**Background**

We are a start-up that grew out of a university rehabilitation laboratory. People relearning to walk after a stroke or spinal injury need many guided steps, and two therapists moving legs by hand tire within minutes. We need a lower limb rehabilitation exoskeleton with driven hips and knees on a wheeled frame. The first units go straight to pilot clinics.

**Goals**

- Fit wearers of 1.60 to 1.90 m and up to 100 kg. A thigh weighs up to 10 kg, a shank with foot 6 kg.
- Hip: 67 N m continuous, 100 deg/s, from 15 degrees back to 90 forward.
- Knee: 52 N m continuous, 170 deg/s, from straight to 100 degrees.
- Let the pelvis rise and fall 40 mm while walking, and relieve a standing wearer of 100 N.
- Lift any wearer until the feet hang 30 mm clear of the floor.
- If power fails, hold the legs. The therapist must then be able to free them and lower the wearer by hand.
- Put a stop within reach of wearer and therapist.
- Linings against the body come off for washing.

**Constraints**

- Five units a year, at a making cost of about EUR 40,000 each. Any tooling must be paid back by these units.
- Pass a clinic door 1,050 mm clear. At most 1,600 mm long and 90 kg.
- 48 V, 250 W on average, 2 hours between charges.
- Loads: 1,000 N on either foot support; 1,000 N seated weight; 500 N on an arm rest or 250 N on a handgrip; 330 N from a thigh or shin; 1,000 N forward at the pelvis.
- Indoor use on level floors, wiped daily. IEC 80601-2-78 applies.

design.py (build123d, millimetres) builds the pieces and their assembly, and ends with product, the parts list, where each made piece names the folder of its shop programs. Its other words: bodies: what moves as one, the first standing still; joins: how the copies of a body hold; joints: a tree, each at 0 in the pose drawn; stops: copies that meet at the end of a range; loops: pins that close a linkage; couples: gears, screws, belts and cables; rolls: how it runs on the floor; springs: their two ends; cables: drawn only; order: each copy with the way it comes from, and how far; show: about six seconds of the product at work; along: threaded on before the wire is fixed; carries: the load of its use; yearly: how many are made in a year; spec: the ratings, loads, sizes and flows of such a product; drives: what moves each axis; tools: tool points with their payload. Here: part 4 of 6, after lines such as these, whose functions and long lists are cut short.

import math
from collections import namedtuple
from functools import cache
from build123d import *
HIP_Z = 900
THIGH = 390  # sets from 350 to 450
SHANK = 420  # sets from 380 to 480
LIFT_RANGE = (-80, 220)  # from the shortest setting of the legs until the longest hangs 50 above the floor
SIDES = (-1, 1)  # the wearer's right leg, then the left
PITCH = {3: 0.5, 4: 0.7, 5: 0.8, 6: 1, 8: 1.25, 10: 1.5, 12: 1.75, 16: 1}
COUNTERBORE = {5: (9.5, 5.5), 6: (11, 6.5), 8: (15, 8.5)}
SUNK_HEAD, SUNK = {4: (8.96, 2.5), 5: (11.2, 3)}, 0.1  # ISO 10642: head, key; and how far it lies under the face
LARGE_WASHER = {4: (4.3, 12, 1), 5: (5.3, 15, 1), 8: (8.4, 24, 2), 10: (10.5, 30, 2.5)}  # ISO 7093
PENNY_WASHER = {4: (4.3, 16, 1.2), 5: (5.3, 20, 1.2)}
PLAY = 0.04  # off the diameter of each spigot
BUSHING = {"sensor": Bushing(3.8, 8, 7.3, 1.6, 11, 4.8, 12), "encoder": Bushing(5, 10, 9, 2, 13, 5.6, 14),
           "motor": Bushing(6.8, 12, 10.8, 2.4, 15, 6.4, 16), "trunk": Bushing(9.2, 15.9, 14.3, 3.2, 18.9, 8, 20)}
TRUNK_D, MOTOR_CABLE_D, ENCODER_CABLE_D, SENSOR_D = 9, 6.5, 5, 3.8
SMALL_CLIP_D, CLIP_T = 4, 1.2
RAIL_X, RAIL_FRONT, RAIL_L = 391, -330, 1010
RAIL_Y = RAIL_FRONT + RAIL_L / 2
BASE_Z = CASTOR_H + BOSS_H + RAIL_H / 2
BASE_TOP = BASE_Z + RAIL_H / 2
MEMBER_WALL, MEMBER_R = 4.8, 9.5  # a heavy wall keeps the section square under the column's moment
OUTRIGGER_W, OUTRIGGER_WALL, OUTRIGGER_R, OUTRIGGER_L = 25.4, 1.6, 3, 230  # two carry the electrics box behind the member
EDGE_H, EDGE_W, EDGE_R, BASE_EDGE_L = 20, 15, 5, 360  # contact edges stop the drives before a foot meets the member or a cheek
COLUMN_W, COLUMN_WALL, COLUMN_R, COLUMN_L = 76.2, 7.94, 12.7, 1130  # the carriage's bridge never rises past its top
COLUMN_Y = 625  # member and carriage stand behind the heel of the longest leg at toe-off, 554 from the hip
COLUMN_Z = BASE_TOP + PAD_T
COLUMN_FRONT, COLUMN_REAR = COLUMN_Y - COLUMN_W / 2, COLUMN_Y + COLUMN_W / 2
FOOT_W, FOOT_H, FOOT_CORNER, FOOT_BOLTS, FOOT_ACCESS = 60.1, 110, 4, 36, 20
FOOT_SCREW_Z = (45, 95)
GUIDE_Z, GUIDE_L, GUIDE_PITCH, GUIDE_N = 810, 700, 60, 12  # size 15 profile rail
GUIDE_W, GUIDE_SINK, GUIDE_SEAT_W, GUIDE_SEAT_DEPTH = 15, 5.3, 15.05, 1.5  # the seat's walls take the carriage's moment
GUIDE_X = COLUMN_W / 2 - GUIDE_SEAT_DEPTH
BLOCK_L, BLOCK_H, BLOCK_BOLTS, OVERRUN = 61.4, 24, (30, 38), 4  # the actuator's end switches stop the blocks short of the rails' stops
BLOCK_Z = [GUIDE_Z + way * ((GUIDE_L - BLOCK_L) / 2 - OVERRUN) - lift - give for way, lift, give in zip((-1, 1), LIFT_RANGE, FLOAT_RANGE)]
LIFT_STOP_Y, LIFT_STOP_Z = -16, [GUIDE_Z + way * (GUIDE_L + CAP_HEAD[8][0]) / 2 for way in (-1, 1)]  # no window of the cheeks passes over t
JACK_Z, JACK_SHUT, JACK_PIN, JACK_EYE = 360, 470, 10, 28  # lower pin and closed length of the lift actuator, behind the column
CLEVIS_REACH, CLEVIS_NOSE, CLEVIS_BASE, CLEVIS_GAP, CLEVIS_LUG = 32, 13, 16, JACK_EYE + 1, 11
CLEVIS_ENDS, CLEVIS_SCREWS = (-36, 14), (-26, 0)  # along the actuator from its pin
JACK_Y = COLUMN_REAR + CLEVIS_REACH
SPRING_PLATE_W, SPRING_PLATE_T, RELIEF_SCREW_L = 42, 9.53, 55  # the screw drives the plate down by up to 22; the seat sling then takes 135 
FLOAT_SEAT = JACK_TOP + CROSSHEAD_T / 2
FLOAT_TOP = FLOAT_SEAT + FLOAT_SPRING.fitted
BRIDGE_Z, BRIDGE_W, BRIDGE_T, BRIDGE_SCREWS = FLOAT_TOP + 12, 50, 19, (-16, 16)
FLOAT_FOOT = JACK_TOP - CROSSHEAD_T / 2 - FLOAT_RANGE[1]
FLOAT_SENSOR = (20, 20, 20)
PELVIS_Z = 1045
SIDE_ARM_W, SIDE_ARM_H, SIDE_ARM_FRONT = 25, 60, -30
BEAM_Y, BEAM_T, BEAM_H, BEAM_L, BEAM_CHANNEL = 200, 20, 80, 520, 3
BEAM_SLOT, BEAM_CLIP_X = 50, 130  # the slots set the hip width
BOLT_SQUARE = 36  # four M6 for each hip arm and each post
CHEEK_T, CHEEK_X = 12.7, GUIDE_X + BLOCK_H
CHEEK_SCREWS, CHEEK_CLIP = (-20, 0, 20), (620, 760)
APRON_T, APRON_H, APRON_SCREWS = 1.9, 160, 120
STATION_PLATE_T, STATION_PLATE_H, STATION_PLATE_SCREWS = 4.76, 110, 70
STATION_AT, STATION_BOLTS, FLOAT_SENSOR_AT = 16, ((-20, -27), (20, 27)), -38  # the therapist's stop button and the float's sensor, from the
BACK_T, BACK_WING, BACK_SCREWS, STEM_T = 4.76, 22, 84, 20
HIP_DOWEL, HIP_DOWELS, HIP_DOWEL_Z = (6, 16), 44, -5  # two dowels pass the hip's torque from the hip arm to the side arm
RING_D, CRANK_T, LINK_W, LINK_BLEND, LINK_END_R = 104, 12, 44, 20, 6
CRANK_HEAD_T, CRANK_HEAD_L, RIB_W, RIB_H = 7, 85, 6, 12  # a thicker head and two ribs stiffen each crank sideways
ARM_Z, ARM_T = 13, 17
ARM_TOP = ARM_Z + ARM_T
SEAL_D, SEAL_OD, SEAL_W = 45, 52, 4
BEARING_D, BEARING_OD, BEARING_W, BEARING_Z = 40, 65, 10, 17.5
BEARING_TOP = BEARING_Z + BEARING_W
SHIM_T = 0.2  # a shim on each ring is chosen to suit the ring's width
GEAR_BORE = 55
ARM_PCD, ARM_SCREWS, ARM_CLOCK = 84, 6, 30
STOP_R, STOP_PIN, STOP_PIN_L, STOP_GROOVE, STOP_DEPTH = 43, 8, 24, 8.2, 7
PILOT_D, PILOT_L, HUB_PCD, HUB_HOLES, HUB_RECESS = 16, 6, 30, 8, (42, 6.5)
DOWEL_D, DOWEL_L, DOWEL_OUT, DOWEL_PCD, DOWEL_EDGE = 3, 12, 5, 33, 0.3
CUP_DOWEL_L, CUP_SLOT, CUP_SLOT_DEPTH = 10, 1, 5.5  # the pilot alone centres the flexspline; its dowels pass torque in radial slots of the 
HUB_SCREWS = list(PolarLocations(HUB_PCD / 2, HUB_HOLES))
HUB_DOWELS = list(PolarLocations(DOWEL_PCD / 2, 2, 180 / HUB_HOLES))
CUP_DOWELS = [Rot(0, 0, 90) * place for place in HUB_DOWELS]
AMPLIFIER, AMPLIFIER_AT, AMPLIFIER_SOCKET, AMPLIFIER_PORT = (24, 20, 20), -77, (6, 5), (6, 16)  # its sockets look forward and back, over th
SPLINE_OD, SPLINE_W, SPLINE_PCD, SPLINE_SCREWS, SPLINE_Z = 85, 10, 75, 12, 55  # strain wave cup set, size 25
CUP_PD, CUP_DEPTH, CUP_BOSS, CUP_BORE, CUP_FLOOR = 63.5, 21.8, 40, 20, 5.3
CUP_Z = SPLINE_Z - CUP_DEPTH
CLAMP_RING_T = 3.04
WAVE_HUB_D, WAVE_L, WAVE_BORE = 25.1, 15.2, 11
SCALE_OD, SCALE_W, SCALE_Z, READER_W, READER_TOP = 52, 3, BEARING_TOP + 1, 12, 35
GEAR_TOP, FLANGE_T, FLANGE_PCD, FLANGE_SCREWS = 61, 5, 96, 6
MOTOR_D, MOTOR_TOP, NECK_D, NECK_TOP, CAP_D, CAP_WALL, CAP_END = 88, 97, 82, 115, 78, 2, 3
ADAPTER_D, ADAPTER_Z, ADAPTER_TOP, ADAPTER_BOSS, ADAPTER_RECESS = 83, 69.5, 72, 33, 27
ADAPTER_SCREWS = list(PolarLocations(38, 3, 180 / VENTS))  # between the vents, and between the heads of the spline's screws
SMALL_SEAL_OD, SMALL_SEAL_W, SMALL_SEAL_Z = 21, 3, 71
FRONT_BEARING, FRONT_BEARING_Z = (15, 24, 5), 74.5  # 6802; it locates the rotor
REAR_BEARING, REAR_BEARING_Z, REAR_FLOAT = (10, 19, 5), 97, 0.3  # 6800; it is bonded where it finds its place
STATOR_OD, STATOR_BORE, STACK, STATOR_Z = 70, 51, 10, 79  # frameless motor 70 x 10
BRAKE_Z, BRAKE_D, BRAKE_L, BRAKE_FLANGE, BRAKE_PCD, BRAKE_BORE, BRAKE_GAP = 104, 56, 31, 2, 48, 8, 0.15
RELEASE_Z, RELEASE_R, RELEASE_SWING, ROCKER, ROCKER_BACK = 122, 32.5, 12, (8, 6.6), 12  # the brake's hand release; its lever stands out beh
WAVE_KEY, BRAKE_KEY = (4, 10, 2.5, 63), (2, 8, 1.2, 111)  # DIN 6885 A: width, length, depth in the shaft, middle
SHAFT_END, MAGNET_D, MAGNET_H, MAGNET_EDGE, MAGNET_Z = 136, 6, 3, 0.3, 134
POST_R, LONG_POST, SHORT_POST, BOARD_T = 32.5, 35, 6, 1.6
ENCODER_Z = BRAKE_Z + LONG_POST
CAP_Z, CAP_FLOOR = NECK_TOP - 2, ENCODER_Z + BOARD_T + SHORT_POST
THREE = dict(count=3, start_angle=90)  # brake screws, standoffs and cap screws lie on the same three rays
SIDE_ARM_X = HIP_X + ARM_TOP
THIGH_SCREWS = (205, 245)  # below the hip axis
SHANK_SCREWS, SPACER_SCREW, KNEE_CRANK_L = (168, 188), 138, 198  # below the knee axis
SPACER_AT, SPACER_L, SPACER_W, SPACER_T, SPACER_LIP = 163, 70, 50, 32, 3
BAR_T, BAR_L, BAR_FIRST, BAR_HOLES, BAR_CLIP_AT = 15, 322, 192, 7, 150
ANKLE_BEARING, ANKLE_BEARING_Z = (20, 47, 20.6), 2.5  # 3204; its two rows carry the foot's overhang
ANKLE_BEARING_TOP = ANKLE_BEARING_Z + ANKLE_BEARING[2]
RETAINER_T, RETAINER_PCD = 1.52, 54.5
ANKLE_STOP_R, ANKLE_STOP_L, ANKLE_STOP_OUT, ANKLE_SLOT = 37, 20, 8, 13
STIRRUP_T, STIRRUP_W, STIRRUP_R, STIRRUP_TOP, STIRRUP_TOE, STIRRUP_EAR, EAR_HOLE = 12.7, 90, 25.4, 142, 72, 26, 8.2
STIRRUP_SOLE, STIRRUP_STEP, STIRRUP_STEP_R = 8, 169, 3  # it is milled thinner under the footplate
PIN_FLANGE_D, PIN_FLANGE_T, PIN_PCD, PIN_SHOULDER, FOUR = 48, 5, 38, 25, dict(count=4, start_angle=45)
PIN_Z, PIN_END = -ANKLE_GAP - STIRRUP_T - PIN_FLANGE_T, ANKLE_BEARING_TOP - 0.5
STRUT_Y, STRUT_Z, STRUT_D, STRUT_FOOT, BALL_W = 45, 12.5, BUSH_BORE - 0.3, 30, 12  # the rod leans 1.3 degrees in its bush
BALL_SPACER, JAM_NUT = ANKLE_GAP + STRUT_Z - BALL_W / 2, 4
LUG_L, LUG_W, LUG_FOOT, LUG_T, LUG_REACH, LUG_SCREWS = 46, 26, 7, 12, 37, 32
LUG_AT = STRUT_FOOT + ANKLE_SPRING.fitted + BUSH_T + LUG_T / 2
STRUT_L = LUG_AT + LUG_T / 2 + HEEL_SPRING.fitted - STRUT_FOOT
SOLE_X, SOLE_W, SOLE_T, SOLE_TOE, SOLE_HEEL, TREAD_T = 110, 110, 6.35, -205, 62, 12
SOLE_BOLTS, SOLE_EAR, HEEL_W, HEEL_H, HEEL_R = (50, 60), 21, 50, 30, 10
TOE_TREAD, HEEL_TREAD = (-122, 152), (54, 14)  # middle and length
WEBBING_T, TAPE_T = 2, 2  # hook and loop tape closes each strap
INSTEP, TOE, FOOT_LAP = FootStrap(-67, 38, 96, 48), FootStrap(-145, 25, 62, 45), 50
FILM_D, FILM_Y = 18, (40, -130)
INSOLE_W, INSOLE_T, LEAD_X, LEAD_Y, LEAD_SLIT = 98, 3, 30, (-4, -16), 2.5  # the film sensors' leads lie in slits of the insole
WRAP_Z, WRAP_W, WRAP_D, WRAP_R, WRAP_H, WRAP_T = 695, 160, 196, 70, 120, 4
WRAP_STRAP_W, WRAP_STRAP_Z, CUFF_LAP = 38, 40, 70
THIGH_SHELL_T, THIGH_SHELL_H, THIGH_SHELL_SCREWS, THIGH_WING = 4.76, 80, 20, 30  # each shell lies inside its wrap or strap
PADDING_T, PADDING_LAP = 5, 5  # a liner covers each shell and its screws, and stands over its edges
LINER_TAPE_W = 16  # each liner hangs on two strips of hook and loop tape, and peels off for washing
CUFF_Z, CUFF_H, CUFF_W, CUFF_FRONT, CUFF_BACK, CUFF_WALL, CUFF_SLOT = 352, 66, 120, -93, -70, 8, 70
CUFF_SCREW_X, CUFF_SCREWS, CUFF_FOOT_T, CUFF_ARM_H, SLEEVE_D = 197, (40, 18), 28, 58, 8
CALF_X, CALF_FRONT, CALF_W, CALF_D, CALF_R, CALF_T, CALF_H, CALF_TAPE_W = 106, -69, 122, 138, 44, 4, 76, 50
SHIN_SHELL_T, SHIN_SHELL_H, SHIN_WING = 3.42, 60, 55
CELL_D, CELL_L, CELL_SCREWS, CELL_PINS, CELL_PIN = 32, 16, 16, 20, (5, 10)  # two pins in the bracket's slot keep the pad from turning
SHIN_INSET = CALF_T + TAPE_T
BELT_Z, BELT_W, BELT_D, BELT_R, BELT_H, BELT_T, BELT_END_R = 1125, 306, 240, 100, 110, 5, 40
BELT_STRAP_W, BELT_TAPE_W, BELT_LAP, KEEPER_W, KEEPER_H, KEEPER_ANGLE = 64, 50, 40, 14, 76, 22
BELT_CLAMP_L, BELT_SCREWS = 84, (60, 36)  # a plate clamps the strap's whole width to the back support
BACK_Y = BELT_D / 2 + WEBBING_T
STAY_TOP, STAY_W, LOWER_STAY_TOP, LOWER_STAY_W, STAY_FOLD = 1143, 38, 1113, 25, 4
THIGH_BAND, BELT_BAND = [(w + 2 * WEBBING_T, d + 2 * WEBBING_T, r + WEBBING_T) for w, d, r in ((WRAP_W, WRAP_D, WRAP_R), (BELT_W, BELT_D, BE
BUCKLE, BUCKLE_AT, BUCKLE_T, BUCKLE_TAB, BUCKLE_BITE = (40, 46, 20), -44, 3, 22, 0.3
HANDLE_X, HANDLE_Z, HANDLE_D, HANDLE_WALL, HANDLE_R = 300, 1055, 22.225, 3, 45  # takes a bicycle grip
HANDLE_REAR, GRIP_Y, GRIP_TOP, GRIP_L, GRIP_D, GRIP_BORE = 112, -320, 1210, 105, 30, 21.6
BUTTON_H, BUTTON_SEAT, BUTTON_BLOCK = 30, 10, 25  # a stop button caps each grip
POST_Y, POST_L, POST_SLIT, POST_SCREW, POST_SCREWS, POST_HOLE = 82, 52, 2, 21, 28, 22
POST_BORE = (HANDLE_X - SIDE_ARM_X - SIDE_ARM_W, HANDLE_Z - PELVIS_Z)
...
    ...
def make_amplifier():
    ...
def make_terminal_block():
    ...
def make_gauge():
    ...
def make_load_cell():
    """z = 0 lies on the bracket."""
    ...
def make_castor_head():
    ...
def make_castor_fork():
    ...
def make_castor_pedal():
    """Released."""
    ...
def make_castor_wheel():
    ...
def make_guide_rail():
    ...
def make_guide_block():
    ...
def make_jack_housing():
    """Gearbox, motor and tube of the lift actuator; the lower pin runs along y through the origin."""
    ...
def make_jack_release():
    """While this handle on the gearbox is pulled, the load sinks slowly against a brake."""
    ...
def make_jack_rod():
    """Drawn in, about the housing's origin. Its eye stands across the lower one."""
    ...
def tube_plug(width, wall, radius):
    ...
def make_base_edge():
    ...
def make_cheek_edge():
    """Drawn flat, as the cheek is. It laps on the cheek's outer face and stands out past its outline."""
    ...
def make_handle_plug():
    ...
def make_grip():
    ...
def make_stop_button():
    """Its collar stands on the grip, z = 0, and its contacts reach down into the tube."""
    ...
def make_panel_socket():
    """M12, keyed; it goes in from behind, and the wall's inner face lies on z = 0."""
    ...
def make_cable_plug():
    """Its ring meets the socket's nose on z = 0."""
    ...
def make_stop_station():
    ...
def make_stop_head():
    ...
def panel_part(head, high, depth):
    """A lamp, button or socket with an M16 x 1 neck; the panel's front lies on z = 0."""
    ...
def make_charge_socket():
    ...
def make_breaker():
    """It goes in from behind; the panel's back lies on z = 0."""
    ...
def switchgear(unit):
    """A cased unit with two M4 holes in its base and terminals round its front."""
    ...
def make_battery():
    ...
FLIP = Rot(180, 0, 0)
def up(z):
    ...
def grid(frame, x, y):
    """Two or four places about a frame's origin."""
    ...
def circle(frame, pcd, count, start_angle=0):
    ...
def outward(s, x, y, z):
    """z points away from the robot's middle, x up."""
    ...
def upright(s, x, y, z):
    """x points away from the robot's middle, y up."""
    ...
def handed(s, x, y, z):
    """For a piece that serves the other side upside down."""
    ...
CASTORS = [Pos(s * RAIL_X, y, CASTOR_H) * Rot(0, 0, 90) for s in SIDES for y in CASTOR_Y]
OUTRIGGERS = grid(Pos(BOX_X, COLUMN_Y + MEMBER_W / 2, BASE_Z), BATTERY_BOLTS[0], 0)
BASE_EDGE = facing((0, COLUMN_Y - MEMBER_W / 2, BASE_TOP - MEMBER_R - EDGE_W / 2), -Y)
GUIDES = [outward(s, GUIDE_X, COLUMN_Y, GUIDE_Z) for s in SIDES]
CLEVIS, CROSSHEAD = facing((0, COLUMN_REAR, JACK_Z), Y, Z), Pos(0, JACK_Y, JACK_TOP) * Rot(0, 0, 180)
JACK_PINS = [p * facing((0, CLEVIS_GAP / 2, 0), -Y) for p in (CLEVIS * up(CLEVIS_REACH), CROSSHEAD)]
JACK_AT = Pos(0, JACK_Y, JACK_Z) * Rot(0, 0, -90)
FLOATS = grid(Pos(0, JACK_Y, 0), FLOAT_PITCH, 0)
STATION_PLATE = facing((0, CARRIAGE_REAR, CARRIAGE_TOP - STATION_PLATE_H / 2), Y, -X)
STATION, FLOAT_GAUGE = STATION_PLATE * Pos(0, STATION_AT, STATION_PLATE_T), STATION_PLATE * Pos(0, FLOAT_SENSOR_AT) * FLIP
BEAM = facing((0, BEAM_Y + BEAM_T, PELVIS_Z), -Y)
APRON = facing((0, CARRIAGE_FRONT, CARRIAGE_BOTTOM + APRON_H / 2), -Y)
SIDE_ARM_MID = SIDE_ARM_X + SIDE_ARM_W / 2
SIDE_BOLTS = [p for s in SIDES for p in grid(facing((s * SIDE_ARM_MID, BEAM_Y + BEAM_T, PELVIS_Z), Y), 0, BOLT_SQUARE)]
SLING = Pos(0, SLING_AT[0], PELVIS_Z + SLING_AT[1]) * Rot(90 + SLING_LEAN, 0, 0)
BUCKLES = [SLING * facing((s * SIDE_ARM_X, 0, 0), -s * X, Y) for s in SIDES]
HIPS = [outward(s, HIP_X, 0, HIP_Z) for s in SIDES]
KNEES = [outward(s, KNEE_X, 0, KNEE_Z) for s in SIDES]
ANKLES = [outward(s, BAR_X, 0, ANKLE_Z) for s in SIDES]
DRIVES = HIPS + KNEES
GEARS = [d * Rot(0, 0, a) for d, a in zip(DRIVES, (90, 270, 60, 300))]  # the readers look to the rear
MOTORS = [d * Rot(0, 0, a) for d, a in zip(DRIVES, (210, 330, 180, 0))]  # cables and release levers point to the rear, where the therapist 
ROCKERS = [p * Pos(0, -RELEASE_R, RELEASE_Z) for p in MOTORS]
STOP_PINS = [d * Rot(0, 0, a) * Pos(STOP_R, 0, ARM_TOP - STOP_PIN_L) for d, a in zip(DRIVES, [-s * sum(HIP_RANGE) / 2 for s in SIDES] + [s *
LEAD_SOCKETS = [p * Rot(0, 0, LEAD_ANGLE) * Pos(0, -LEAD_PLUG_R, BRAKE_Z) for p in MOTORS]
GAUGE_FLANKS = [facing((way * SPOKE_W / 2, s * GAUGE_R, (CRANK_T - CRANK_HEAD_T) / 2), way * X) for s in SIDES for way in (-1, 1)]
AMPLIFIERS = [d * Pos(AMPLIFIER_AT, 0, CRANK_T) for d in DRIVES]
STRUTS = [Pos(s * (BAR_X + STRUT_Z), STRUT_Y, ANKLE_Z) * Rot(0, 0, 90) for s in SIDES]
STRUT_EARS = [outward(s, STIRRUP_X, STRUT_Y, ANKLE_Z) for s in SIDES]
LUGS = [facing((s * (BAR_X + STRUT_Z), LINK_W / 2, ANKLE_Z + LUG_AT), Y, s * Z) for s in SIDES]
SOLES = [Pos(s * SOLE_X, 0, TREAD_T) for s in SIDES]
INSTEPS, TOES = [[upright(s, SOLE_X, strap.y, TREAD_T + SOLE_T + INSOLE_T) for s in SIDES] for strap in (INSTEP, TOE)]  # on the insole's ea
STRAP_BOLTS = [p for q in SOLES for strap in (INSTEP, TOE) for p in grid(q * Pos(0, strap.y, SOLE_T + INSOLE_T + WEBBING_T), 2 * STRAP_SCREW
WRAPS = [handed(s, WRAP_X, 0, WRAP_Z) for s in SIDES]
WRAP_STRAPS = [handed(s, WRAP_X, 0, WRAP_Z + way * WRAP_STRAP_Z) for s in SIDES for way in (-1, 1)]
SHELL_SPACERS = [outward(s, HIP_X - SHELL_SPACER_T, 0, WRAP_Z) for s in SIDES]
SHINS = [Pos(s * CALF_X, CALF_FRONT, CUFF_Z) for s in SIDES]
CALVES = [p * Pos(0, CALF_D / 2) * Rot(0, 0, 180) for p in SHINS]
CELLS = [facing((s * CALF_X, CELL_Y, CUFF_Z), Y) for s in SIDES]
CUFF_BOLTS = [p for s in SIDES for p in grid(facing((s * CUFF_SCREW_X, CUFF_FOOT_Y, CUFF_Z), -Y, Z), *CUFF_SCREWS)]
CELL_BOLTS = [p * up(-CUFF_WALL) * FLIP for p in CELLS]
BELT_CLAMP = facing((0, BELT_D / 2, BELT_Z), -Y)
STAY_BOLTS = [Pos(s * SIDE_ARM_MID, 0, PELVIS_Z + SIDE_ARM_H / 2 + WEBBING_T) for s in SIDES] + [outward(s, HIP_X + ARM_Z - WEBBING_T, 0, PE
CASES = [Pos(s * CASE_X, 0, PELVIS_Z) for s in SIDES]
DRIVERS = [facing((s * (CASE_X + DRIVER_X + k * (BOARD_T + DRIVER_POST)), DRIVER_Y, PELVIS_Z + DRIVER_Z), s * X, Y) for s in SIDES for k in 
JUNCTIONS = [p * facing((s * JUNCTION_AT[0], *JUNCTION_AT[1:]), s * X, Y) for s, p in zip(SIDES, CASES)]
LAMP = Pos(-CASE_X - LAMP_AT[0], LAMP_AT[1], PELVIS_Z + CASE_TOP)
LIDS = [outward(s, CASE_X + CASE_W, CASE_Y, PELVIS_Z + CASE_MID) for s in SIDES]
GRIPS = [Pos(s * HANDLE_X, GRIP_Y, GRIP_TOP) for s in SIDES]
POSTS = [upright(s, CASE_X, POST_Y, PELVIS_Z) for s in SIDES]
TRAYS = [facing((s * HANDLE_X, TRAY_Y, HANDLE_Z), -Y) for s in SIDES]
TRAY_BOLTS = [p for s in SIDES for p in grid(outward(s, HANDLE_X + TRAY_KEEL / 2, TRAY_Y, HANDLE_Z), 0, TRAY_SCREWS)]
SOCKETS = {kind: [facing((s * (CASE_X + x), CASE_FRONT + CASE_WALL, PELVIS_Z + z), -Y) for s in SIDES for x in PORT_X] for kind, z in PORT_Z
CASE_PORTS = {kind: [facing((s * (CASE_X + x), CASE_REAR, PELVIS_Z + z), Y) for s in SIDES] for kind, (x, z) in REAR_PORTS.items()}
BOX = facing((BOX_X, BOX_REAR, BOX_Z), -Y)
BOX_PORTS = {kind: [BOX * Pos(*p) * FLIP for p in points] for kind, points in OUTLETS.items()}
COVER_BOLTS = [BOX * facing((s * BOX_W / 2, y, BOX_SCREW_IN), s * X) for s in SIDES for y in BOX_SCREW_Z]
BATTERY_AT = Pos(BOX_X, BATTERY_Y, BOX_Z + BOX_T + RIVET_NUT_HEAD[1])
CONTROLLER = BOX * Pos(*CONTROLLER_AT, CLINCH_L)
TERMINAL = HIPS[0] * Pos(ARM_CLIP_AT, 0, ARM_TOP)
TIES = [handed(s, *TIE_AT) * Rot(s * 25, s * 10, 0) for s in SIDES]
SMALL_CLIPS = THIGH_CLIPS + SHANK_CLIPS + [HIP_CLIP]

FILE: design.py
TRUNK_CLIPS = [outward(s, CHEEK_X + CHEEK_T, *CHEEK_CLIP) * Rot(0, 0, s * 90) for s in SIDES] + [facing((s * BEAM_CLIP_X, BEAM_Y + BEAM_T, PELVIS_Z), Y, Z) for s in SIDES]

if __name__ == "__main__":
    base_rail, rail_cap, castor_boss, cheek, side_arm, guide_rail, guide_block = make_base_rail(), make_rail_cap(), make_castor_boss(), make_carriage_cheek(), make_side_arm(), make_guide_rail(), make_guide_block()
    castor_head, castor_fork, castor_pedal, castor_wheel = make_castor_head(), make_castor_fork(), make_castor_pedal(), make_castor_wheel()
    float_rod, float_spring, bush, jack_pin = make_float_rod(), make_float_spring(), make_bush(), shoulder_screw(JACK_PIN, CLEVIS_GAP + CLEVIS_LUG, 8, 13, 2.8, 16, 7, 5)
    hip_arm, knee_arm, hip_crank, knee_crank, output_shaft, clamp_ring = make_hip_arm(), make_knee_arm(), make_hip_crank(), make_knee_crank(), make_output_shaft(), make_clamp_ring()
    gear_housing, adapter, motor_housing, rotor_shaft, cap, encoder_board = make_gear_housing(), make_adapter(), make_motor_housing(), make_rotor_shaft(), make_cap(), make_encoder_board()
    circular_spline, flexspline, wave_generator, stator, windings, rotor = make_circular_spline(), make_flexspline(), make_wave_generator(), make_stator(), make_windings(), make_rotor()
    brake_body, brake_disc, rocker, release_lever = make_brake_body(), make_brake_disc(), make_release_rocker(), make_release_lever()
    reader, gauge, amplifier, lead_socket, lead_plug = make_encoder_reader(), make_gauge(), make_amplifier(), lead_connector(plug=False), lead_connector(plug=True)

    output_seal, rotor_seal = lip_seal(SEAL_D, SEAL_OD, SEAL_W), lip_seal(FRONT_BEARING[0], SMALL_SEAL_OD, SMALL_SEAL_W)
    (roller_inner, front_inner, rear_inner, ankle_inner), (roller_outer, front_outer, rear_outer, ankle_outer) = [
        (roller_bearing(inner), ball_bearing(FRONT_BEARING, inner), ball_bearing(REAR_BEARING, inner), ball_bearing(ANKLE_BEARING, inner, 12)) for inner in (True, False)]
    inner_shim, outer_shim = ring(BEARING_D + 0.1, SEAL_D, SHIM_T), ring(GEAR_BORE, BEARING_OD - 0.2, SHIM_T)
    stop_pin, dowel, scale_ring, magnet = ring(0, STOP_PIN, STOP_PIN_L, 0.8), ring(0, DOWEL_D, DOWEL_L, DOWEL_EDGE), ring(SEAL_D + PLAY, SCALE_OD, SCALE_W), ring(0, MAGNET_D, MAGNET_H, MAGNET_EDGE)
    wave_key, brake_key, ankle_stop, cell_pin, sleeve = key(*WAVE_KEY), key(*BRAKE_KEY), ring(0, STOP_PIN, ANKLE_STOP_L, 0.8), ring(0, *CELL_PIN, 0.5), ring(5.3, SLEEVE_D, CUFF_FOOT_T)
    large, penny = [{m: ring(*size) for m, size in sizes.items()} for sizes in (LARGE_WASHER, PENNY_WASHER)]
    bushing = {kind: cord_bushing(size) for kind, size in BUSHING.items()}
    long_post, short_post, driver_post, clinch_post = standoff(LONG_POST), standoff(SHORT_POST), standoff(DRIVER_POST), ring(3, CLINCH_D, CLINCH_L)
    spacer, bar, retainer, ankle_pin, stirrup = make_shank_spacer(), make_shank_bar(), make_bearing_retainer(), make_ankle_pin(), make_stirrup()
    lug, strut_rod, ankle_spring, heel_spring, rod_end, rod_end_ball = make_strut_lug(), make_strut_rod(), make_ankle_spring(), make_heel_spring(), make_rod_end(), make_rod_end_ball()
    ball_spacer, jam_nut, lock_nut = ring(EAR_HOLE, 12, BALL_SPACER), hex_nut(8, JAM_NUT), hex_nut(8, 6.8, 2.4)
    footplate, toe_tread, heel_tread, insole, film = make_footplate(), make_toe_tread(), make_heel_tread(), make_insole(), ring(0, FILM_D, 0.4)
    instep_strap, instep_tongue, instep_tape, toe_strap, toe_tongue, toe_tape = make_instep_strap(), make_instep_tongue(), foot_tape(INSTEP), make_toe_strap(), make_toe_tongue(), foot_tape(TOE)
    thigh_shell, thigh_liner, shell_spacer, thigh_wrap, thigh_strap = make_thigh_shell(), make_thigh_liner(), make_shell_spacer(), make_thigh_wrap(), make_thigh_strap()
    cuff_bracket, load_cell, shin_shell, shin_liner, calf_strap = make_cuff_bracket(), make_load_cell(), make_shin_shell(), make_shin_liner(), make_calf_strap()
    thigh_tape, calf_tape, shell_tape = lap_tape(*THIGH_BAND, CUFF_LAP, WRAP_STRAP_W), lap_tape(CALF_W, CALF_D, CALF_R, CUFF_LAP, CALF_TAPE_W), shin_tape()
    binding, belt_stay, lower_stay, post, handle_tube, tray, liner = make_belt_binding(), make_belt_stay(), make_lower_stay(), make_arm_post(), make_handle_tube(), make_arm_tray(), make_arm_liner()
    grip, stop_button, collar_screw, handle_plug = make_grip(), make_stop_button(), set_screw(4, 4), make_handle_plug()
    lid, driver_board, junction_board = make_case_lid(), make_driver_board(), make_junction_board()
    panel_socket, cable_plug, small_clip, trunk_clip = make_panel_socket(), make_cable_plug(), p_clip(SMALL_CLIP_D), p_clip(TRUNK_D)
    dome_nut, clinch_nut, rivet_nut, panel_nut, insert_m3, belt_nut = make_dome_nut(), make_clinch_nut(), make_rivet_nut(), make_panel_nut(), heat_insert(3), hex_nut(5, 4.7, 1.5)
    outrigger, outrigger_plug, cheek_edge = make_outrigger(), tube_plug(OUTRIGGER_W, OUTRIGGER_WALL, OUTRIGGER_R), make_cheek_edge()
    buckle, hip_dowel, cup_dowel, tie = make_sling_buckle(), ring(0, *HIP_DOWEL, 0.6), ring(0, DOWEL_D, CUP_DOWEL_L, DOWEL_EDGE), make_cable_tie()
    back_strip, arm_strip = liner_tape(back_curve(BELT_T, TAPE_T)), liner_tape(tray_curve(0, TAPE_T, TRAY_ANGLE))
    thigh_strip, shin_strip = liner_tape(thigh_curve(WRAP_T + THIGH_SHELL_T, TAPE_T), mirrored=False), liner_tape(shin_curve(SHIN_INSET + SHIN_SHELL_T, TAPE_T))
    socket, button, sunk = cache(cap_screw), cache(button_screw), cache(sunk_screw)

    assembly = Compound(children=[
        Pos(0, COLUMN_Y, BASE_Z) * make_rear_member(),  # Rear member-1
        *[Pos(s * RAIL_X, RAIL_Y, BASE_Z) * base_rail for s in SIDES],  # Base rail
        *[facing((s * RAIL_X, RAIL_Y + way * RAIL_L / 2, BASE_Z), way * Y) * rail_cap for s in SIDES for way in (-1, 1)],  # Rail cap
        Pos(0, COLUMN_Y, BASE_TOP) * make_column_pad(),  # Column pad-1
        *[p * outrigger for p in OUTRIGGERS],  # Outrigger
        *[p * facing((0, OUTRIGGER_L, 0), Y) * outrigger_plug for p in OUTRIGGERS],  # Outrigger plug
        BASE_EDGE * make_base_edge(),  # Base contact edge-1
        *[p * castor_boss for p in CASTORS],  # Castor boss
        *[p * castor_head for p in CASTORS],  # Castor head
        *[p * castor_fork for p in CASTORS],  # Castor fork
        *[p * castor_pedal for p in CASTORS],  # Castor pedal
        *[p * castor_wheel for p in CASTORS],  # Castor wheel
        Pos(0, COLUMN_Y, COLUMN_Z) * make_column_foot(),  # Column foot-1
        *[p * socket(10, 35) for p in grid(facing((0, COLUMN_Y, BASE_TOP - MEMBER_WALL), -Z), FOOT_BOLTS, FOOT_BOLTS)],  # Base screw
        Pos(0, COLUMN_Y, COLUMN_Z) * make_column(),  # Column-1
        *[facing((0, COLUMN_FRONT, COLUMN_Z + z), -Y) * button(8, 20) for z in FOOT_SCREW_Z],  # Column screw
        Pos(0, COLUMN_Y, COLUMN_Z + COLUMN_L) * tube_plug(COLUMN_W, COLUMN_WALL, COLUMN_R),  # Column plug-1
        *[p * guide_rail for p in GUIDES],  # Guide rail
        *[p * q * up(GUIDE_W - GUIDE_SINK) * socket(4, 16) for p in GUIDES for q in GridLocations(GUIDE_PITCH, 0, GUIDE_N, 1)],  # Guide screw
        *[outward(s, GUIDE_X, COLUMN_Y, z) * guide_block for s in SIDES for z in BLOCK_Z],  # Guide block
        *[outward(s, COLUMN_W / 2, COLUMN_Y + LIFT_STOP_Y, z) * socket(8, 10) for s in SIDES for z in LIFT_STOP_Z],  # Lift stop
        CLEVIS * make_clevis(),  # Clevis-1
        *[CLEVIS * Pos(x, 0, CLEVIS_BASE - COUNTERBORE[8][1]) * socket(8, 16) for x in CLEVIS_SCREWS],  # Clevis screw
        *[p * jack_pin for p in JACK_PINS],  # Actuator pin
        JACK_AT * make_jack_housing(),  # Lift actuator-1
        JACK_AT * make_jack_release(),  # Lift release-1
        JACK_AT * up(-LIFT_RANGE[0]) * make_jack_rod(),  # Lift actuator rod-1
        CROSSHEAD * make_crosshead(),  # Crosshead-1
        *[p * up(FLOAT_SEAT) * bush for p in FLOATS],  # Float bush
        *[p * up(FLOAT_SEAT) * float_spring for p in FLOATS],  # Float spring
        *[p * up(FLOAT_FOOT) * float_rod for p in FLOATS],  # Float rod
        *[p * up(FLOAT_FOOT) * FLIP * large[8] for p in FLOATS],  # Float washer
        *[p * up(FLOAT_FOOT - LARGE_WASHER[8][2]) * FLIP * button(8, 16) for p in FLOATS],  # Float end screw
        *[p * up(BRIDGE_Z + BRIDGE_T) * socket(8, 35) for p in FLOATS],  # Float screw
        Pos(0, JACK_Y, FLOAT_TOP) * make_spring_plate(),  # Spring plate-1
        Pos(0, JACK_Y, FLOAT_TOP + SPRING_PLATE_T + RELIEF_SCREW_L) * hex_bolt(10, RELIEF_SCREW_L),  # Relief screw-1
        Pos(0, JACK_Y, BRIDGE_Z + BRIDGE_T) * hex_nut(10, 5),  # Relief nut-1
        STATION_PLATE * make_station_plate(),  # Station plate-1
        *[p * button(4, 12) for p in grid(STATION_PLATE * up(STATION_PLATE_T), 2 * CHEEK_X + CHEEK_T, STATION_PLATE_SCREWS)],  # Plate screw
        STATION * make_stop_station(),  # Stop station-1
        STATION * make_stop_head(),  # Stop station head-1
        *[STATION * Pos(x, y, 3) * socket(4, 8) for x, y in STATION_BOLTS],  # Station screw
        FLOAT_GAUGE * potted(*FLOAT_SENSOR),  # Float sensor-1
        FLOAT_GAUGE * up(FLOAT_SENSOR[2]) * button(4, 25),  # Sensor screw-1

        Pos(0, JACK_Y, BRIDGE_Z) * make_carriage_bridge(),  # Carriage bridge-1
        *[facing((s * (CHEEK_X + CHEEK_T / 2) - CHEEK_T / 2, 0, 0), X, Y) * cheek for s in SIDES],  # Carriage cheek
        *[facing((s * (CHEEK_X + CHEEK_T + EDGE_W / 2), 0, 0), X, Y) * cheek_edge for s in SIDES],  # Cheek contact edge
        *[p * socket(5, 20) for s in SIDES for z in BLOCK_Z for p in grid(outward(s, CHEEK_X + CHEEK_T, COLUMN_Y, z), *BLOCK_BOLTS)],  # Block screw
        *[outward(s, CHEEK_X + CHEEK_T, JACK_Y + y, BRIDGE_Z + BRIDGE_T / 2) * socket(6, 25) for s in SIDES for y in BRIDGE_SCREWS],  # Bridge screw
        APRON * make_carriage_apron(),  # Carriage apron-1
        *[p * button(4, 10) for p in grid(APRON * up(APRON_T), 2 * CHEEK_X + CHEEK_T, APRON_SCREWS)],  # Apron screw
        BEAM * make_pelvis_beam(),  # Pelvis beam-1
        *[BEAM * Pos(s * (CHEEK_X + CHEEK_T / 2), y, BEAM_T - BEAM_CHANNEL - COUNTERBORE[6][1]) * socket(6, 25) for s in SIDES for y in CHEEK_SCREWS],  # Beam screw
        *[Pos(s * SIDE_ARM_MID, 0, PELVIS_Z) * side_arm for s in SIDES],  # Side arm
        *[p * large[8] for p in SIDE_BOLTS],  # Width washer
        *[p * up(LARGE_WASHER[8][2]) * socket(8, 35) for p in SIDE_BOLTS],  # Width screw
        facing((0, 0, PELVIS_Z), X, Y) * make_back_stem(),  # Back stem-1
        *[p * socket(8, 35) for p in grid(BEAM * FLIP, 0, BOLT_SQUARE)],  # Stem screw
        up(BELT_Z) * make_back_support(),  # Back support-1
        *[p * sunk(5, 20) for p in grid(facing((0, BACK_Y + SUNK, BELT_Z), -Y), 0, BACK_SCREWS)],  # Back screw
        up(BELT_Z) * make_belt_pad(),  # Belt pad-1
        *[handed(s, 0, 0, BELT_Z) * binding for s in SIDES],  # Belt binding
        up(BELT_Z) * make_back_liner(),  # Back liner-1
        *[up(BELT_Z + way * (BELT_H / 2 - PADDING_LAP - LINER_TAPE_W / 2)) * back_strip for way in (-1, 1)],  # Back liner tape
        up(BELT_Z) * make_belt_strap(),  # Belt strap-1
        up(BELT_Z) * lap_tape(*BELT_BAND, BELT_LAP, BELT_TAPE_W),  # Belt tape-1
        Pos(BELT_R - BELT_W / 2, BELT_R - BELT_D / 2 - WEBBING_T - TAPE_T, BELT_Z) * Rot(0, 0, -KEEPER_ANGLE) * make_belt_keeper(),  # Belt keeper-1
        BELT_CLAMP * make_belt_clamp(),  # Belt clamp-1
        *[p * sunk(5, 20) for p in grid(BELT_CLAMP * up(BACK_T - SUNK), *BELT_SCREWS)],  # Belt screw
        *[p * FLIP * belt_nut for p in grid(BELT_CLAMP * up(-WEBBING_T - BACK_T), *BELT_SCREWS)],  # Belt nut
        *[upright(s, 0, 0, STAY_TOP) * belt_stay for s in SIDES],  # Belt stay
        *[upright(s, 0, 0, LOWER_STAY_TOP) * lower_stay for s in SIDES],  # Lower stay
        *[p * large[5] for p in STAY_BOLTS],  # Stay washer
        *[p * up(LARGE_WASHER[5][2]) * button(5, 12) for p in STAY_BOLTS],  # Stay screw
        *[p * buckle for p in BUCKLES],  # Sling buckle
        *[p * up(BUCKLE_T) * button(8, 20) for p in BUCKLES],  # Sling screw
        SLING * make_sling_strap(),  # Sling strap-1
        SLING * make_sling_seat(),  # Sling seat-1

        *[p * post for p in POSTS],  # Arm post
        *[p * socket(6, 35) for s in SIDES for p in grid(outward(s, SIDE_ARM_X, POST_Y, PELVIS_Z) * FLIP, BOLT_SQUARE, BOLT_SQUARE)],  # Post screw
        *[p * socket(6, 35) for q in POSTS for p in grid(q * facing((POST_BORE[0] + POST_SCREW, 2 * POST_BORE[1] - SIDE_ARM_H / 2, 0), -Y), 0, POST_SCREWS)],  # Clamp screw
        *[Pos(s * HANDLE_X, HANDLE_REAR, HANDLE_Z) * handle_tube for s in SIDES],  # Handle tube
        *[facing((s * HANDLE_X, HANDLE_REAR, HANDLE_Z), Y) * handle_plug for s in SIDES],  # Handle plug
        *[p * grip for p in GRIPS],  # Grip
        *[p * stop_button for p in GRIPS],  # Stop button
        *[p * facing((0, HANDLE_D / 2 + 4, BUTTON_SEAT / 2), Y) * collar_screw for p in GRIPS],  # Collar screw
        *[p * tray for p in TRAYS],  # Arm tray
        *[p * up(-TRAY_KEEL) * FLIP * button(5, 35) for p in TRAY_BOLTS],  # Tray screw
        *[p * dome_nut for p in TRAY_BOLTS],  # Tray nut
        *[p * liner for p in TRAYS],  # Arm liner
        *[p * up(way * TRAY_TAPES / 2) * arm_strip for p in TRAYS for way in (-1, 1)],  # Arm liner tape
        CASES[0] * make_right_case(),  # Right driver case-1
        CASES[1] * make_left_case(),  # Left driver case-1
        *[outward(s, CASE_X + CASE_WALL, y, PELVIS_Z + z) * socket(4, 12) for s in SIDES for y, z in CASE_SCREWS],  # Case screw
        *[p * insert_m3 for q, r, j in zip(DRIVERS[::2], LIDS, JUNCTIONS) for p in grid(q, *DRIVER_BOLTS) + grid(r, *LID_BOLTS[::-1]) + grid(j, JUNCTION_BOLTS, 0)],  # Case insert
        *[p * junction_board for p in JUNCTIONS],  # Junction board
        *[p * button(3, 6) for q in JUNCTIONS for p in grid(q * up(BOARD_T), JUNCTION_BOLTS, 0)],  # Junction screw
        *[p * driver_board for p in DRIVERS],  # Driver board
        *[p * driver_post for q in DRIVERS[::2] for p in grid(q * up(BOARD_T), *DRIVER_BOLTS)],  # Driver standoff
        *[p * button(3, 6) for q in DRIVERS[1::2] for p in grid(q * up(BOARD_T), *DRIVER_BOLTS)],  # Driver screw
        *[p * lid for p in LIDS],  # Case lid
        *[p * button(3, 10) for q in LIDS for p in grid(q * up(CASE_WALL), *LID_BOLTS[::-1])],  # Lid screw
        LAMP * panel_part(20, 42, PANEL_DEPTH),  # Status lamp-1
        LAMP * up(-CASE_WALL) * FLIP * panel_nut,  # Case nut-1
        *[p * panel_socket for p in SOCKETS["motor"][::2]],  # Knee motor socket
        *[p * panel_socket for p in SOCKETS["motor"][1::2]],  # Hip motor socket
        *[p * panel_socket for p in SOCKETS["encoder"][::2]],  # Knee encoder socket
        *[p * panel_socket for p in SOCKETS["encoder"][1::2]],  # Hip encoder socket
        *[p * panel_socket for p in SOCKETS["sensor"][::2]],  # Knee sensor socket
        *[p * panel_socket for p in SOCKETS["sensor"][1::2]],  # Hip sensor socket
        *[p * up(CASE_WALL) * panel_nut for places in zip(*SOCKETS.values()) for p in places],  # Socket nut
        *[p * up(SOCKET_NOSE) * cable_plug for p in SOCKETS["motor"][::2]],  # Knee motor plug
        *[p * up(SOCKET_NOSE) * cable_plug for p in SOCKETS["motor"][1::2]],  # Hip motor plug
        *[p * up(SOCKET_NOSE) * cable_plug for p in SOCKETS["encoder"][::2]],  # Knee encoder plug
        *[p * up(SOCKET_NOSE) * cable_plug for p in SOCKETS["encoder"][1::2]],  # Hip encoder plug
        *[p * up(SOCKET_NOSE) * cable_plug for p in SOCKETS["sensor"][::2]],  # Knee sensor plug
        *[p * up(SOCKET_NOSE) * cable_plug for p in SOCKETS["sensor"][1::2]],  # Hip sensor plug
        *[p * bushing["sensor"] for p in CASE_PORTS["sensor"]],  # Case sensor bushing
        *[p * bushing["trunk"] for p in CASE_PORTS["trunk"]],  # Case trunk bushing

        *[p * hip_arm for p in HIPS],  # Hip arm
        *[p * socket(6, 25) for q in HIPS for p in grid(q * Pos(PELVIS_Z - HIP_Z, 0, ARM_Z + COUNTERBORE[6][1]) * FLIP, BOLT_SQUARE, BOLT_SQUARE)],  # Hip screw
        *[p * hip_dowel for s in SIDES for p in grid(outward(s, SIDE_ARM_X - HIP_DOWEL[1] / 2, 0, PELVIS_Z + HIP_DOWEL_Z), 0, HIP_DOWELS)],  # Hip dowel
        *[p * hip_crank for p in HIPS],  # Hip crank
        *[p * knee_arm for p in KNEES],  # Knee arm
        *[p * Pos(THIGH - x, 0, ARM_TOP) * large[8] for p in KNEES for x in THIGH_SCREWS],  # Thigh washer
        *[p * Pos(THIGH - x, 0, ARM_TOP + LARGE_WASHER[8][2]) * socket(8, 30) for p in KNEES for x in THIGH_SCREWS],  # Thigh screw
        *[p * knee_crank for p in KNEES],  # Knee crank
        *[p * up(ARM_Z) * output_seal for p in DRIVES],  # Output seal
        *[p * stop_pin for p in STOP_PINS],  # Stop pin
        *[p * up(BEARING_Z) * roller_outer for p in DRIVES],  # Output bearing outer ring
        *[p * up(BEARING_Z) * roller_inner for p in DRIVES],  # Output bearing inner ring
        *[p * up(BEARING_TOP) * outer_shim for p in DRIVES],  # Outer shim
        *[p * up(BEARING_TOP) * inner_shim for p in DRIVES],  # Inner shim
        *[p * output_shaft for p in DRIVES],  # Output shaft
        *[p * q * up(BEARING_Z - DOWEL_OUT) * dowel for p in DRIVES for q in HUB_DOWELS],  # Dowel
        *[p * q * up(CUP_Z - DOWEL_OUT) * cup_dowel for p in DRIVES for q in CUP_DOWELS],  # Cup dowel
        *[p * q * up(HUB_RECESS[1] - CRANK_HEAD_T) * FLIP * socket(6, 25) for p in DRIVES for q in HUB_SCREWS],  # Crank screw
        *[p * up(SCALE_Z) * scale_ring for p in DRIVES],  # Encoder ring
        *[p * reader for p in GEARS],  # Encoder reader
        *[p * gear_housing for p in GEARS],  # Gear housing
        *[p * FLIP * socket(5, 20) for q in GEARS for p in circle(q * up(ARM_Z + COUNTERBORE[5][1]), ARM_PCD, ARM_SCREWS, ARM_CLOCK)],  # Housing screw
        *[p * q * gauge for p in DRIVES for q in GAUGE_FLANKS],  # Strain gauge
        *[p * amplifier for p in AMPLIFIERS],  # Amplifier

        *[p * up(AMPLIFIER[2]) * button(4, 30) for p in AMPLIFIERS],  # Amplifier screw
        *[p * up(SPLINE_Z) * flexspline for p in HIPS],  # Hip flexspline
        *[p * up(SPLINE_Z) * flexspline for p in KNEES],  # Knee flexspline
        *[p * up(CUP_Z + CUP_FLOOR) * clamp_ring for p in DRIVES],  # Clamp ring
        *[p * q * up(CUP_Z + CUP_FLOOR + CLAMP_RING_T) * socket(6, 16) for p in DRIVES for q in HUB_SCREWS],  # Cup screw
        *[p * up(SPLINE_Z) * circular_spline for p in GEARS[:2]],  # Hip circular spline
        *[p * up(SPLINE_Z) * circular_spline for p in GEARS[2:]],  # Knee circular spline
        *[p * socket(4, 16) for q in GEARS for p in circle(q * up(SPLINE_Z + SPLINE_W), SPLINE_PCD, SPLINE_SCREWS)],  # Spline screw
        *[p * motor_housing for p in MOTORS],  # Motor housing
        *[p * socket(4, 12) for q in MOTORS for p in circle(q * up(GEAR_TOP + FLANGE_T), FLANGE_PCD, FLANGE_SCREWS)],  # Flange screw
        *[p * adapter for p in MOTORS],  # Motor adapter
        *[p * q * up(ADAPTER_Z) * FLIP * button(3, 8) for p in MOTORS for q in ADAPTER_SCREWS],  # Adapter screw
        *[p * up(SMALL_SEAL_Z + SMALL_SEAL_W) * FLIP * rotor_seal for p in MOTORS],  # Rotor seal
        *[p * up(FRONT_BEARING_Z) * front_outer for p in MOTORS],  # Front bearing outer ring
        *[p * up(FRONT_BEARING_Z) * front_inner for p in MOTORS],  # Front bearing inner ring
        *[p * up(REAR_BEARING_Z) * rear_outer for p in MOTORS],  # Rear bearing outer ring
        *[p * up(REAR_BEARING_Z) * rear_inner for p in MOTORS],  # Rear bearing inner ring
        *[p * up(STATOR_Z) * stator for p in MOTORS],  # Stator
        *[p * up(STATOR_Z) * windings for p in MOTORS],  # Windings
        *[p * up(STATOR_Z) * rotor for p in MOTORS],  # Rotor
        *[p * rotor_shaft for p in MOTORS],  # Rotor shaft
        *[p * facing((0, WAVE_BORE / 2 - WAVE_KEY[2], WAVE_KEY[3]), Y, Z) * wave_key for p in MOTORS],  # Gear key
        *[p * facing((0, BRAKE_BORE / 2 - BRAKE_KEY[2], BRAKE_KEY[3]), Y, Z) * brake_key for p in MOTORS],  # Brake key
        *[p * up(SPLINE_Z) * wave_generator for p in MOTORS[:2]],  # Hip wave generator
        *[p * up(SPLINE_Z) * wave_generator for p in MOTORS[2:]],  # Knee wave generator
        *[p * up(SPLINE_Z) * FLIP * penny[4] for p in MOTORS],  # End washer
        *[p * up(SPLINE_Z - PENNY_WASHER[4][2]) * FLIP * socket(4, 8) for p in MOTORS],  # End screw
        *[p * up(BRAKE_Z) * brake_body for p in MOTORS],  # Brake
        *[p * up(BRAKE_Z + BRAKE_FLANGE + BRAKE_GAP) * brake_disc for p in MOTORS],  # Brake disc
        *[p * rocker for p in ROCKERS],  # Release rocker
        *[p * facing((0, -ROCKER[1] / 2, 0), -Y) * release_lever for p in ROCKERS],  # Release lever
        *[p * socket(3, 35) for q in MOTORS for p in circle(q * up(BRAKE_Z + BRAKE_L), BRAKE_PCD, **THREE)],  # Brake screw
        *[p * lead_socket for p in LEAD_SOCKETS],  # Lead socket
        *[p * lead_plug for p in LEAD_SOCKETS],  # Lead plug
        *[p * up(MAGNET_Z) * magnet for p in MOTORS],  # Encoder magnet
        *[p * long_post for q in MOTORS for p in circle(q * up(BRAKE_Z), 2 * POST_R, **THREE)],  # Encoder standoff
        *[p * up(ENCODER_Z) * encoder_board for p in MOTORS],  # Encoder board
        *[p * short_post for q in MOTORS for p in circle(q * up(ENCODER_Z + BOARD_T), 2 * POST_R, **THREE)],  # Cap standoff
        *[p * cap for p in MOTORS],  # Motor cap
        *[p * cap_port("motor") * bushing["motor"] for p in MOTORS],  # Cap motor bushing
        *[p * cap_port("encoder") * bushing["encoder"] for p in MOTORS],  # Cap encoder bushing
        *[p * button(3, 6) for q in MOTORS for p in circle(q * up(CAP_FLOOR + CAP_END), 2 * POST_R, **THREE)],  # Cap screw

        *[p * thigh_shell for p in WRAPS],  # Thigh shell
        *[p * shell_spacer for p in SHELL_SPACERS],  # Shell spacer
        *[p * sunk(5, 20) for q in SHELL_SPACERS for p in grid(q * up(SUNK - THIGH_SHELL_T) * FLIP, THIGH_SHELL_SCREWS, 0)],  # Shell screw
        *[p * thigh_liner for p in WRAPS],  # Thigh liner
        *[p * up(way * (THIGH_SHELL_H - LINER_TAPE_W) / 2) * thigh_strip for p in WRAPS for way in (-1, 1)],  # Thigh liner tape
        *[p * thigh_wrap for p in WRAPS],  # Thigh wrap
        *[p * thigh_strap for p in WRAP_STRAPS],  # Thigh strap
        *[p * thigh_tape for p in WRAP_STRAPS],  # Thigh tape
        *[p * Pos(-SPACER_AT, 0, CRANK_T) * spacer for p in KNEES],  # Shank spacer
        *[p * Pos(-SPACER_SCREW, 0, CRANK_T + SPACER_T - COUNTERBORE[6][1]) * socket(6, 35) for p in KNEES],  # Spacer screw
        *[p * bar for p in ANKLES],  # Shank bar
        *[p * Pos(SHANK - x, 0, BAR_T) * socket(6, 55) for p in ANKLES for x in SHANK_SCREWS],  # Shank screw
        *[handed(s, 0, 0, CUFF_Z) * cuff_bracket for s in SIDES],  # Cuff bracket
        *[p * FLIP * sleeve for p in CUFF_BOLTS],  # Bracket sleeve
        *[p * large[5] for p in CUFF_BOLTS],  # Bracket washer
        *[p * up(LARGE_WASHER[5][2]) * socket(5, 40) for p in CUFF_BOLTS],  # Bracket screw
        *[p * load_cell for p in CELLS],  # Load cell
        *[p * cell_pin for q in CELLS for p in grid(q * up(-CELL_PIN[1] / 2), CELL_PINS, 0)],  # Cell pin
        *[p * penny[5] for p in CELL_BOLTS],  # Cell washer
        *[p * up(PENNY_WASHER[5][2]) * button(5, 16) for p in CELL_BOLTS],  # Cell screw
        *[p * shin_shell for p in SHINS],  # Shin shell
        *[p * sunk(4, 10) for q in CELLS for p in grid(q * up(CELL_L + SHIN_SHELL_T - SUNK), CELL_SCREWS, CELL_SCREWS)],  # Shin screw
        *[p * shin_liner for p in SHINS],  # Shin liner
        *[p * up(way * (SHIN_SHELL_H - LINER_TAPE_W) / 2) * shin_strip for p in SHINS for way in (-1, 1)],  # Shin liner tape
        *[p * shell_tape for p in SHINS],  # Shin shell tape
        *[p * calf_strap for p in CALVES],  # Calf strap
        *[p * calf_tape for p in CALVES],  # Calf tape
        *[p * up(ANKLE_BEARING_Z) * ankle_outer for p in ANKLES],  # Ankle bearing outer ring
        *[p * up(ANKLE_BEARING_Z) * ankle_inner for p in ANKLES],  # Ankle bearing inner ring
        *[p * up(ANKLE_BEARING_TOP) * retainer for p in ANKLES],  # Bearing retainer
        *[p * button(3, 8) for q in ANKLES for p in circle(q * up(ANKLE_BEARING_TOP + RETAINER_T), RETAINER_PCD, **FOUR)],  # Retainer screw
        *[p * ankle_pin for p in ANKLES],  # Ankle pin
        *[p * FLIP * button(5, 16) for q in ANKLES for p in circle(q * up(PIN_Z), PIN_PCD, **FOUR)],  # Pin screw
        *[p * up(ANKLE_BEARING_TOP) * large[10] for p in ANKLES],  # Ankle washer
        *[p * up(ANKLE_BEARING_TOP + LARGE_WASHER[10][2]) * button(10, 16) for p in ANKLES],  # Ankle screw
        *[p * Pos(ANKLE_STOP_R, 0, -ANKLE_STOP_OUT) * ankle_stop for p in ANKLES],  # Ankle stop
        *[upright(s, 0, 0, 0) * stirrup for s in SIDES],  # Stirrup
        *[p * lug for p in LUGS],  # Strut lug
        *[p * sunk(5, 16) for q in LUGS for p in grid(q * Pos(0, BAR_T / 2 - STRUT_Z, LUG_FOOT - SUNK), LUG_SCREWS, 0)],  # Lug screw
        *[p * up(LUG_AT - LUG_T / 2) * FLIP * bush for p in STRUTS],  # Strut bush
        *[p * rod_end for p in STRUTS],  # Rod end
        *[p * rod_end_ball for p in STRUTS],  # Rod end ball
        *[p * ball_spacer for p in STRUT_EARS],  # Rod end spacer
        *[p * up(BALL_SPACER + BALL_W) * socket(8, 45) for p in STRUT_EARS],  # Rod end bolt
        *[p * up(-STIRRUP_T) * FLIP * lock_nut for p in STRUT_EARS],  # Rod end nut
        *[p * up(STRUT_FOOT - LARGE_WASHER[8][2] - JAM_NUT) * jam_nut for p in STRUTS],  # Jam nut
        *[p * up(z) * large[8] for p in STRUTS for z in (STRUT_FOOT - LARGE_WASHER[8][2], STRUT_FOOT + STRUT_L)],  # Strut washer
        *[p * up(STRUT_FOOT) * strut_rod for p in STRUTS],  # Strut rod
        *[p * up(STRUT_FOOT + STRUT_L + LARGE_WASHER[8][2]) * button(8, 16) for p in STRUTS],  # Strut screw
        *[p * up(STRUT_FOOT) * ankle_spring for p in STRUTS],  # Ankle spring
        *[p * up(LUG_AT + LUG_T / 2) * heel_spring for p in STRUTS],  # Heel spring
        *[p * footplate for p in SOLES],  # Footplate
        *[p * sunk(5, 14) for q in SOLES for p in grid(q * up(SUNK - STIRRUP_SOLE) * FLIP, *SOLE_BOLTS)],  # Sole screw
        *[p * Pos(0, TOE_TREAD[0], -TREAD_T) * toe_tread for p in SOLES],  # Toe tread
        *[p * Pos(0, HEEL_TREAD[0], -TREAD_T) * heel_tread for p in SOLES],  # Heel tread
        *[p * instep_strap for p in INSTEPS],  # Instep strap
        *[p * Rot(0, 180, 0) * instep_tongue for p in INSTEPS],  # Instep tongue
        *[p * instep_tape for p in INSTEPS],  # Instep tape
        *[p * toe_strap for p in TOES],  # Toe strap
        *[p * Rot(0, 180, 0) * toe_tongue for p in TOES],  # Toe tongue
        *[p * toe_tape for p in TOES],  # Toe tape
        *[p * large[4] for p in STRAP_BOLTS],  # Strap washer
        *[p * up(LARGE_WASHER[4][2]) * button(4, 12) for p in STRAP_BOLTS],  # Strap screw
        *[p * Pos(0, y, SOLE_T) * film for p in SOLES for y in FILM_Y],  # Film sensor
        *[handed(s, SOLE_X, 0, TREAD_T + SOLE_T + INSOLE_T / 2) * insole for s in SIDES],  # Insole

        TERMINAL * make_terminal_block(),  # Terminal block-1
        TERMINAL * up(TERMINAL_BLOCK[2]) * button(4, 25),  # Terminal screw-1
        *[p * small_clip for p in SMALL_CLIPS],  # Sensor cable clip
        *[p * trunk_clip for p in TRUNK_CLIPS],  # Trunk clip
        *[p * up(2 * CLIP_T) * button(4, 10) for p in SMALL_CLIPS + TRUNK_CLIPS],  # Clip screw
        *[p * tie for p in TIES],  # Cable tie
        BOX * make_box_chassis(),  # Box chassis-1
        facing((BOX_X, BOX_FRONT, BOX_Z), Y, -X) * make_box_cover(),  # Box cover-1
        *[p * up(-2 * BOX_T) * FLIP * clinch_nut for p in COVER_BOLTS],  # Cover nut
        *[p * button(3, 6) for p in COVER_BOLTS],  # Cover screw
        *[p * rivet_nut for p in grid(BATTERY_AT * up(-RIVET_NUT_HEAD[1]), *BATTERY_BOLTS)],  # Rivet nut
        BATTERY_AT * make_battery(),  # Battery-1
        *[p * socket(5, 20) for p in grid(BATTERY_AT * up(BATTERY_EAR), *BATTERY_BOLTS)],  # Battery screw
        BOX * Pos(CONVERTER.x, CONVERTER.z, BOX_T) * switchgear(CONVERTER),  # Converter-1
        BOX * Pos(CONTACTOR.x, CONTACTOR.z, BOX_T) * switchgear(CONTACTOR),  # Contactor-1
        BOX * Pos(RELAY.x, RELAY.z, BOX_T) * switchgear(RELAY),  # Safety relay-1
        BOX * Pos(CHOPPER.x, CHOPPER.z, BOX_T) * switchgear(CHOPPER),  # Brake chopper-1
        BOX * Pos(FUSES.x, FUSES.z, BOX_T) * switchgear(FUSES),  # Fuse block-1
        BOX * Pos(PRECHARGE.x, PRECHARGE.z, BOX_T) * switchgear(PRECHARGE),  # Precharge unit-1
        *[BOX * Pos(*p) * FLIP * button(4, 8) for unit in UNITS for p in unit_bolts(unit)],  # Switchgear screw
        CONTROLLER * make_controller_board(),  # Controller board-1
        *[p * clinch_post for p in grid(CONTROLLER * up(-CLINCH_L), *CONTROLLER_BOLTS)],  # Controller standoff
        *[p * button(3, 6) for p in grid(CONTROLLER * up(BOARD_T), *CONTROLLER_BOLTS)],  # Controller screw
        BOX * Pos(*BREAKER_AT, BOX_T) * FLIP * make_breaker(),  # Main breaker-1
        BOX * Pos(*RESET_AT) * FLIP * panel_part(18, 5, PANEL_DEPTH),  # Reset button-1
        BOX * Pos(*CHARGE_AT) * FLIP * make_charge_socket(),  # Charge socket-1
        BOX * Pos(*ANTENNA_AT) * FLIP * panel_part(30, 12, PANEL_DEPTH),  # Antenna-1
        *[BOX * p * panel_nut for p in (Pos(*BREAKER_AT) * FLIP, *[Pos(*at, BOX_T) for at in (RESET_AT, CHARGE_AT, ANTENNA_AT)])],  # Box nut
        *[p * bushing["trunk"] for p in BOX_PORTS["trunk"]],  # Box trunk bushing
        *[p * bushing["encoder"] for p in BOX_PORTS["encoder"]],  # Box cable bushing
    ])


# ================================================================ Product
def made(material, finish=None, **more):
    return dict(material=material, finish=finish or material, **more)


def bought(name, material, finish, grams, **more):
    return dict(bought=name, material=material, finish=finish, grams=grams, **more)


def thread(m, start, end, male=False, pitch=None):
    return {"male": male, "d": m, "pitch": pitch or PITCH[m], "from": xyz(start), "to": xyz(end)}


def xyz(point):
    return [round(v, 3) for v in Vector(point)]


def stud(m, length):
    return thread(m, (0, 0, 0), (0, 0, -length), male=True)
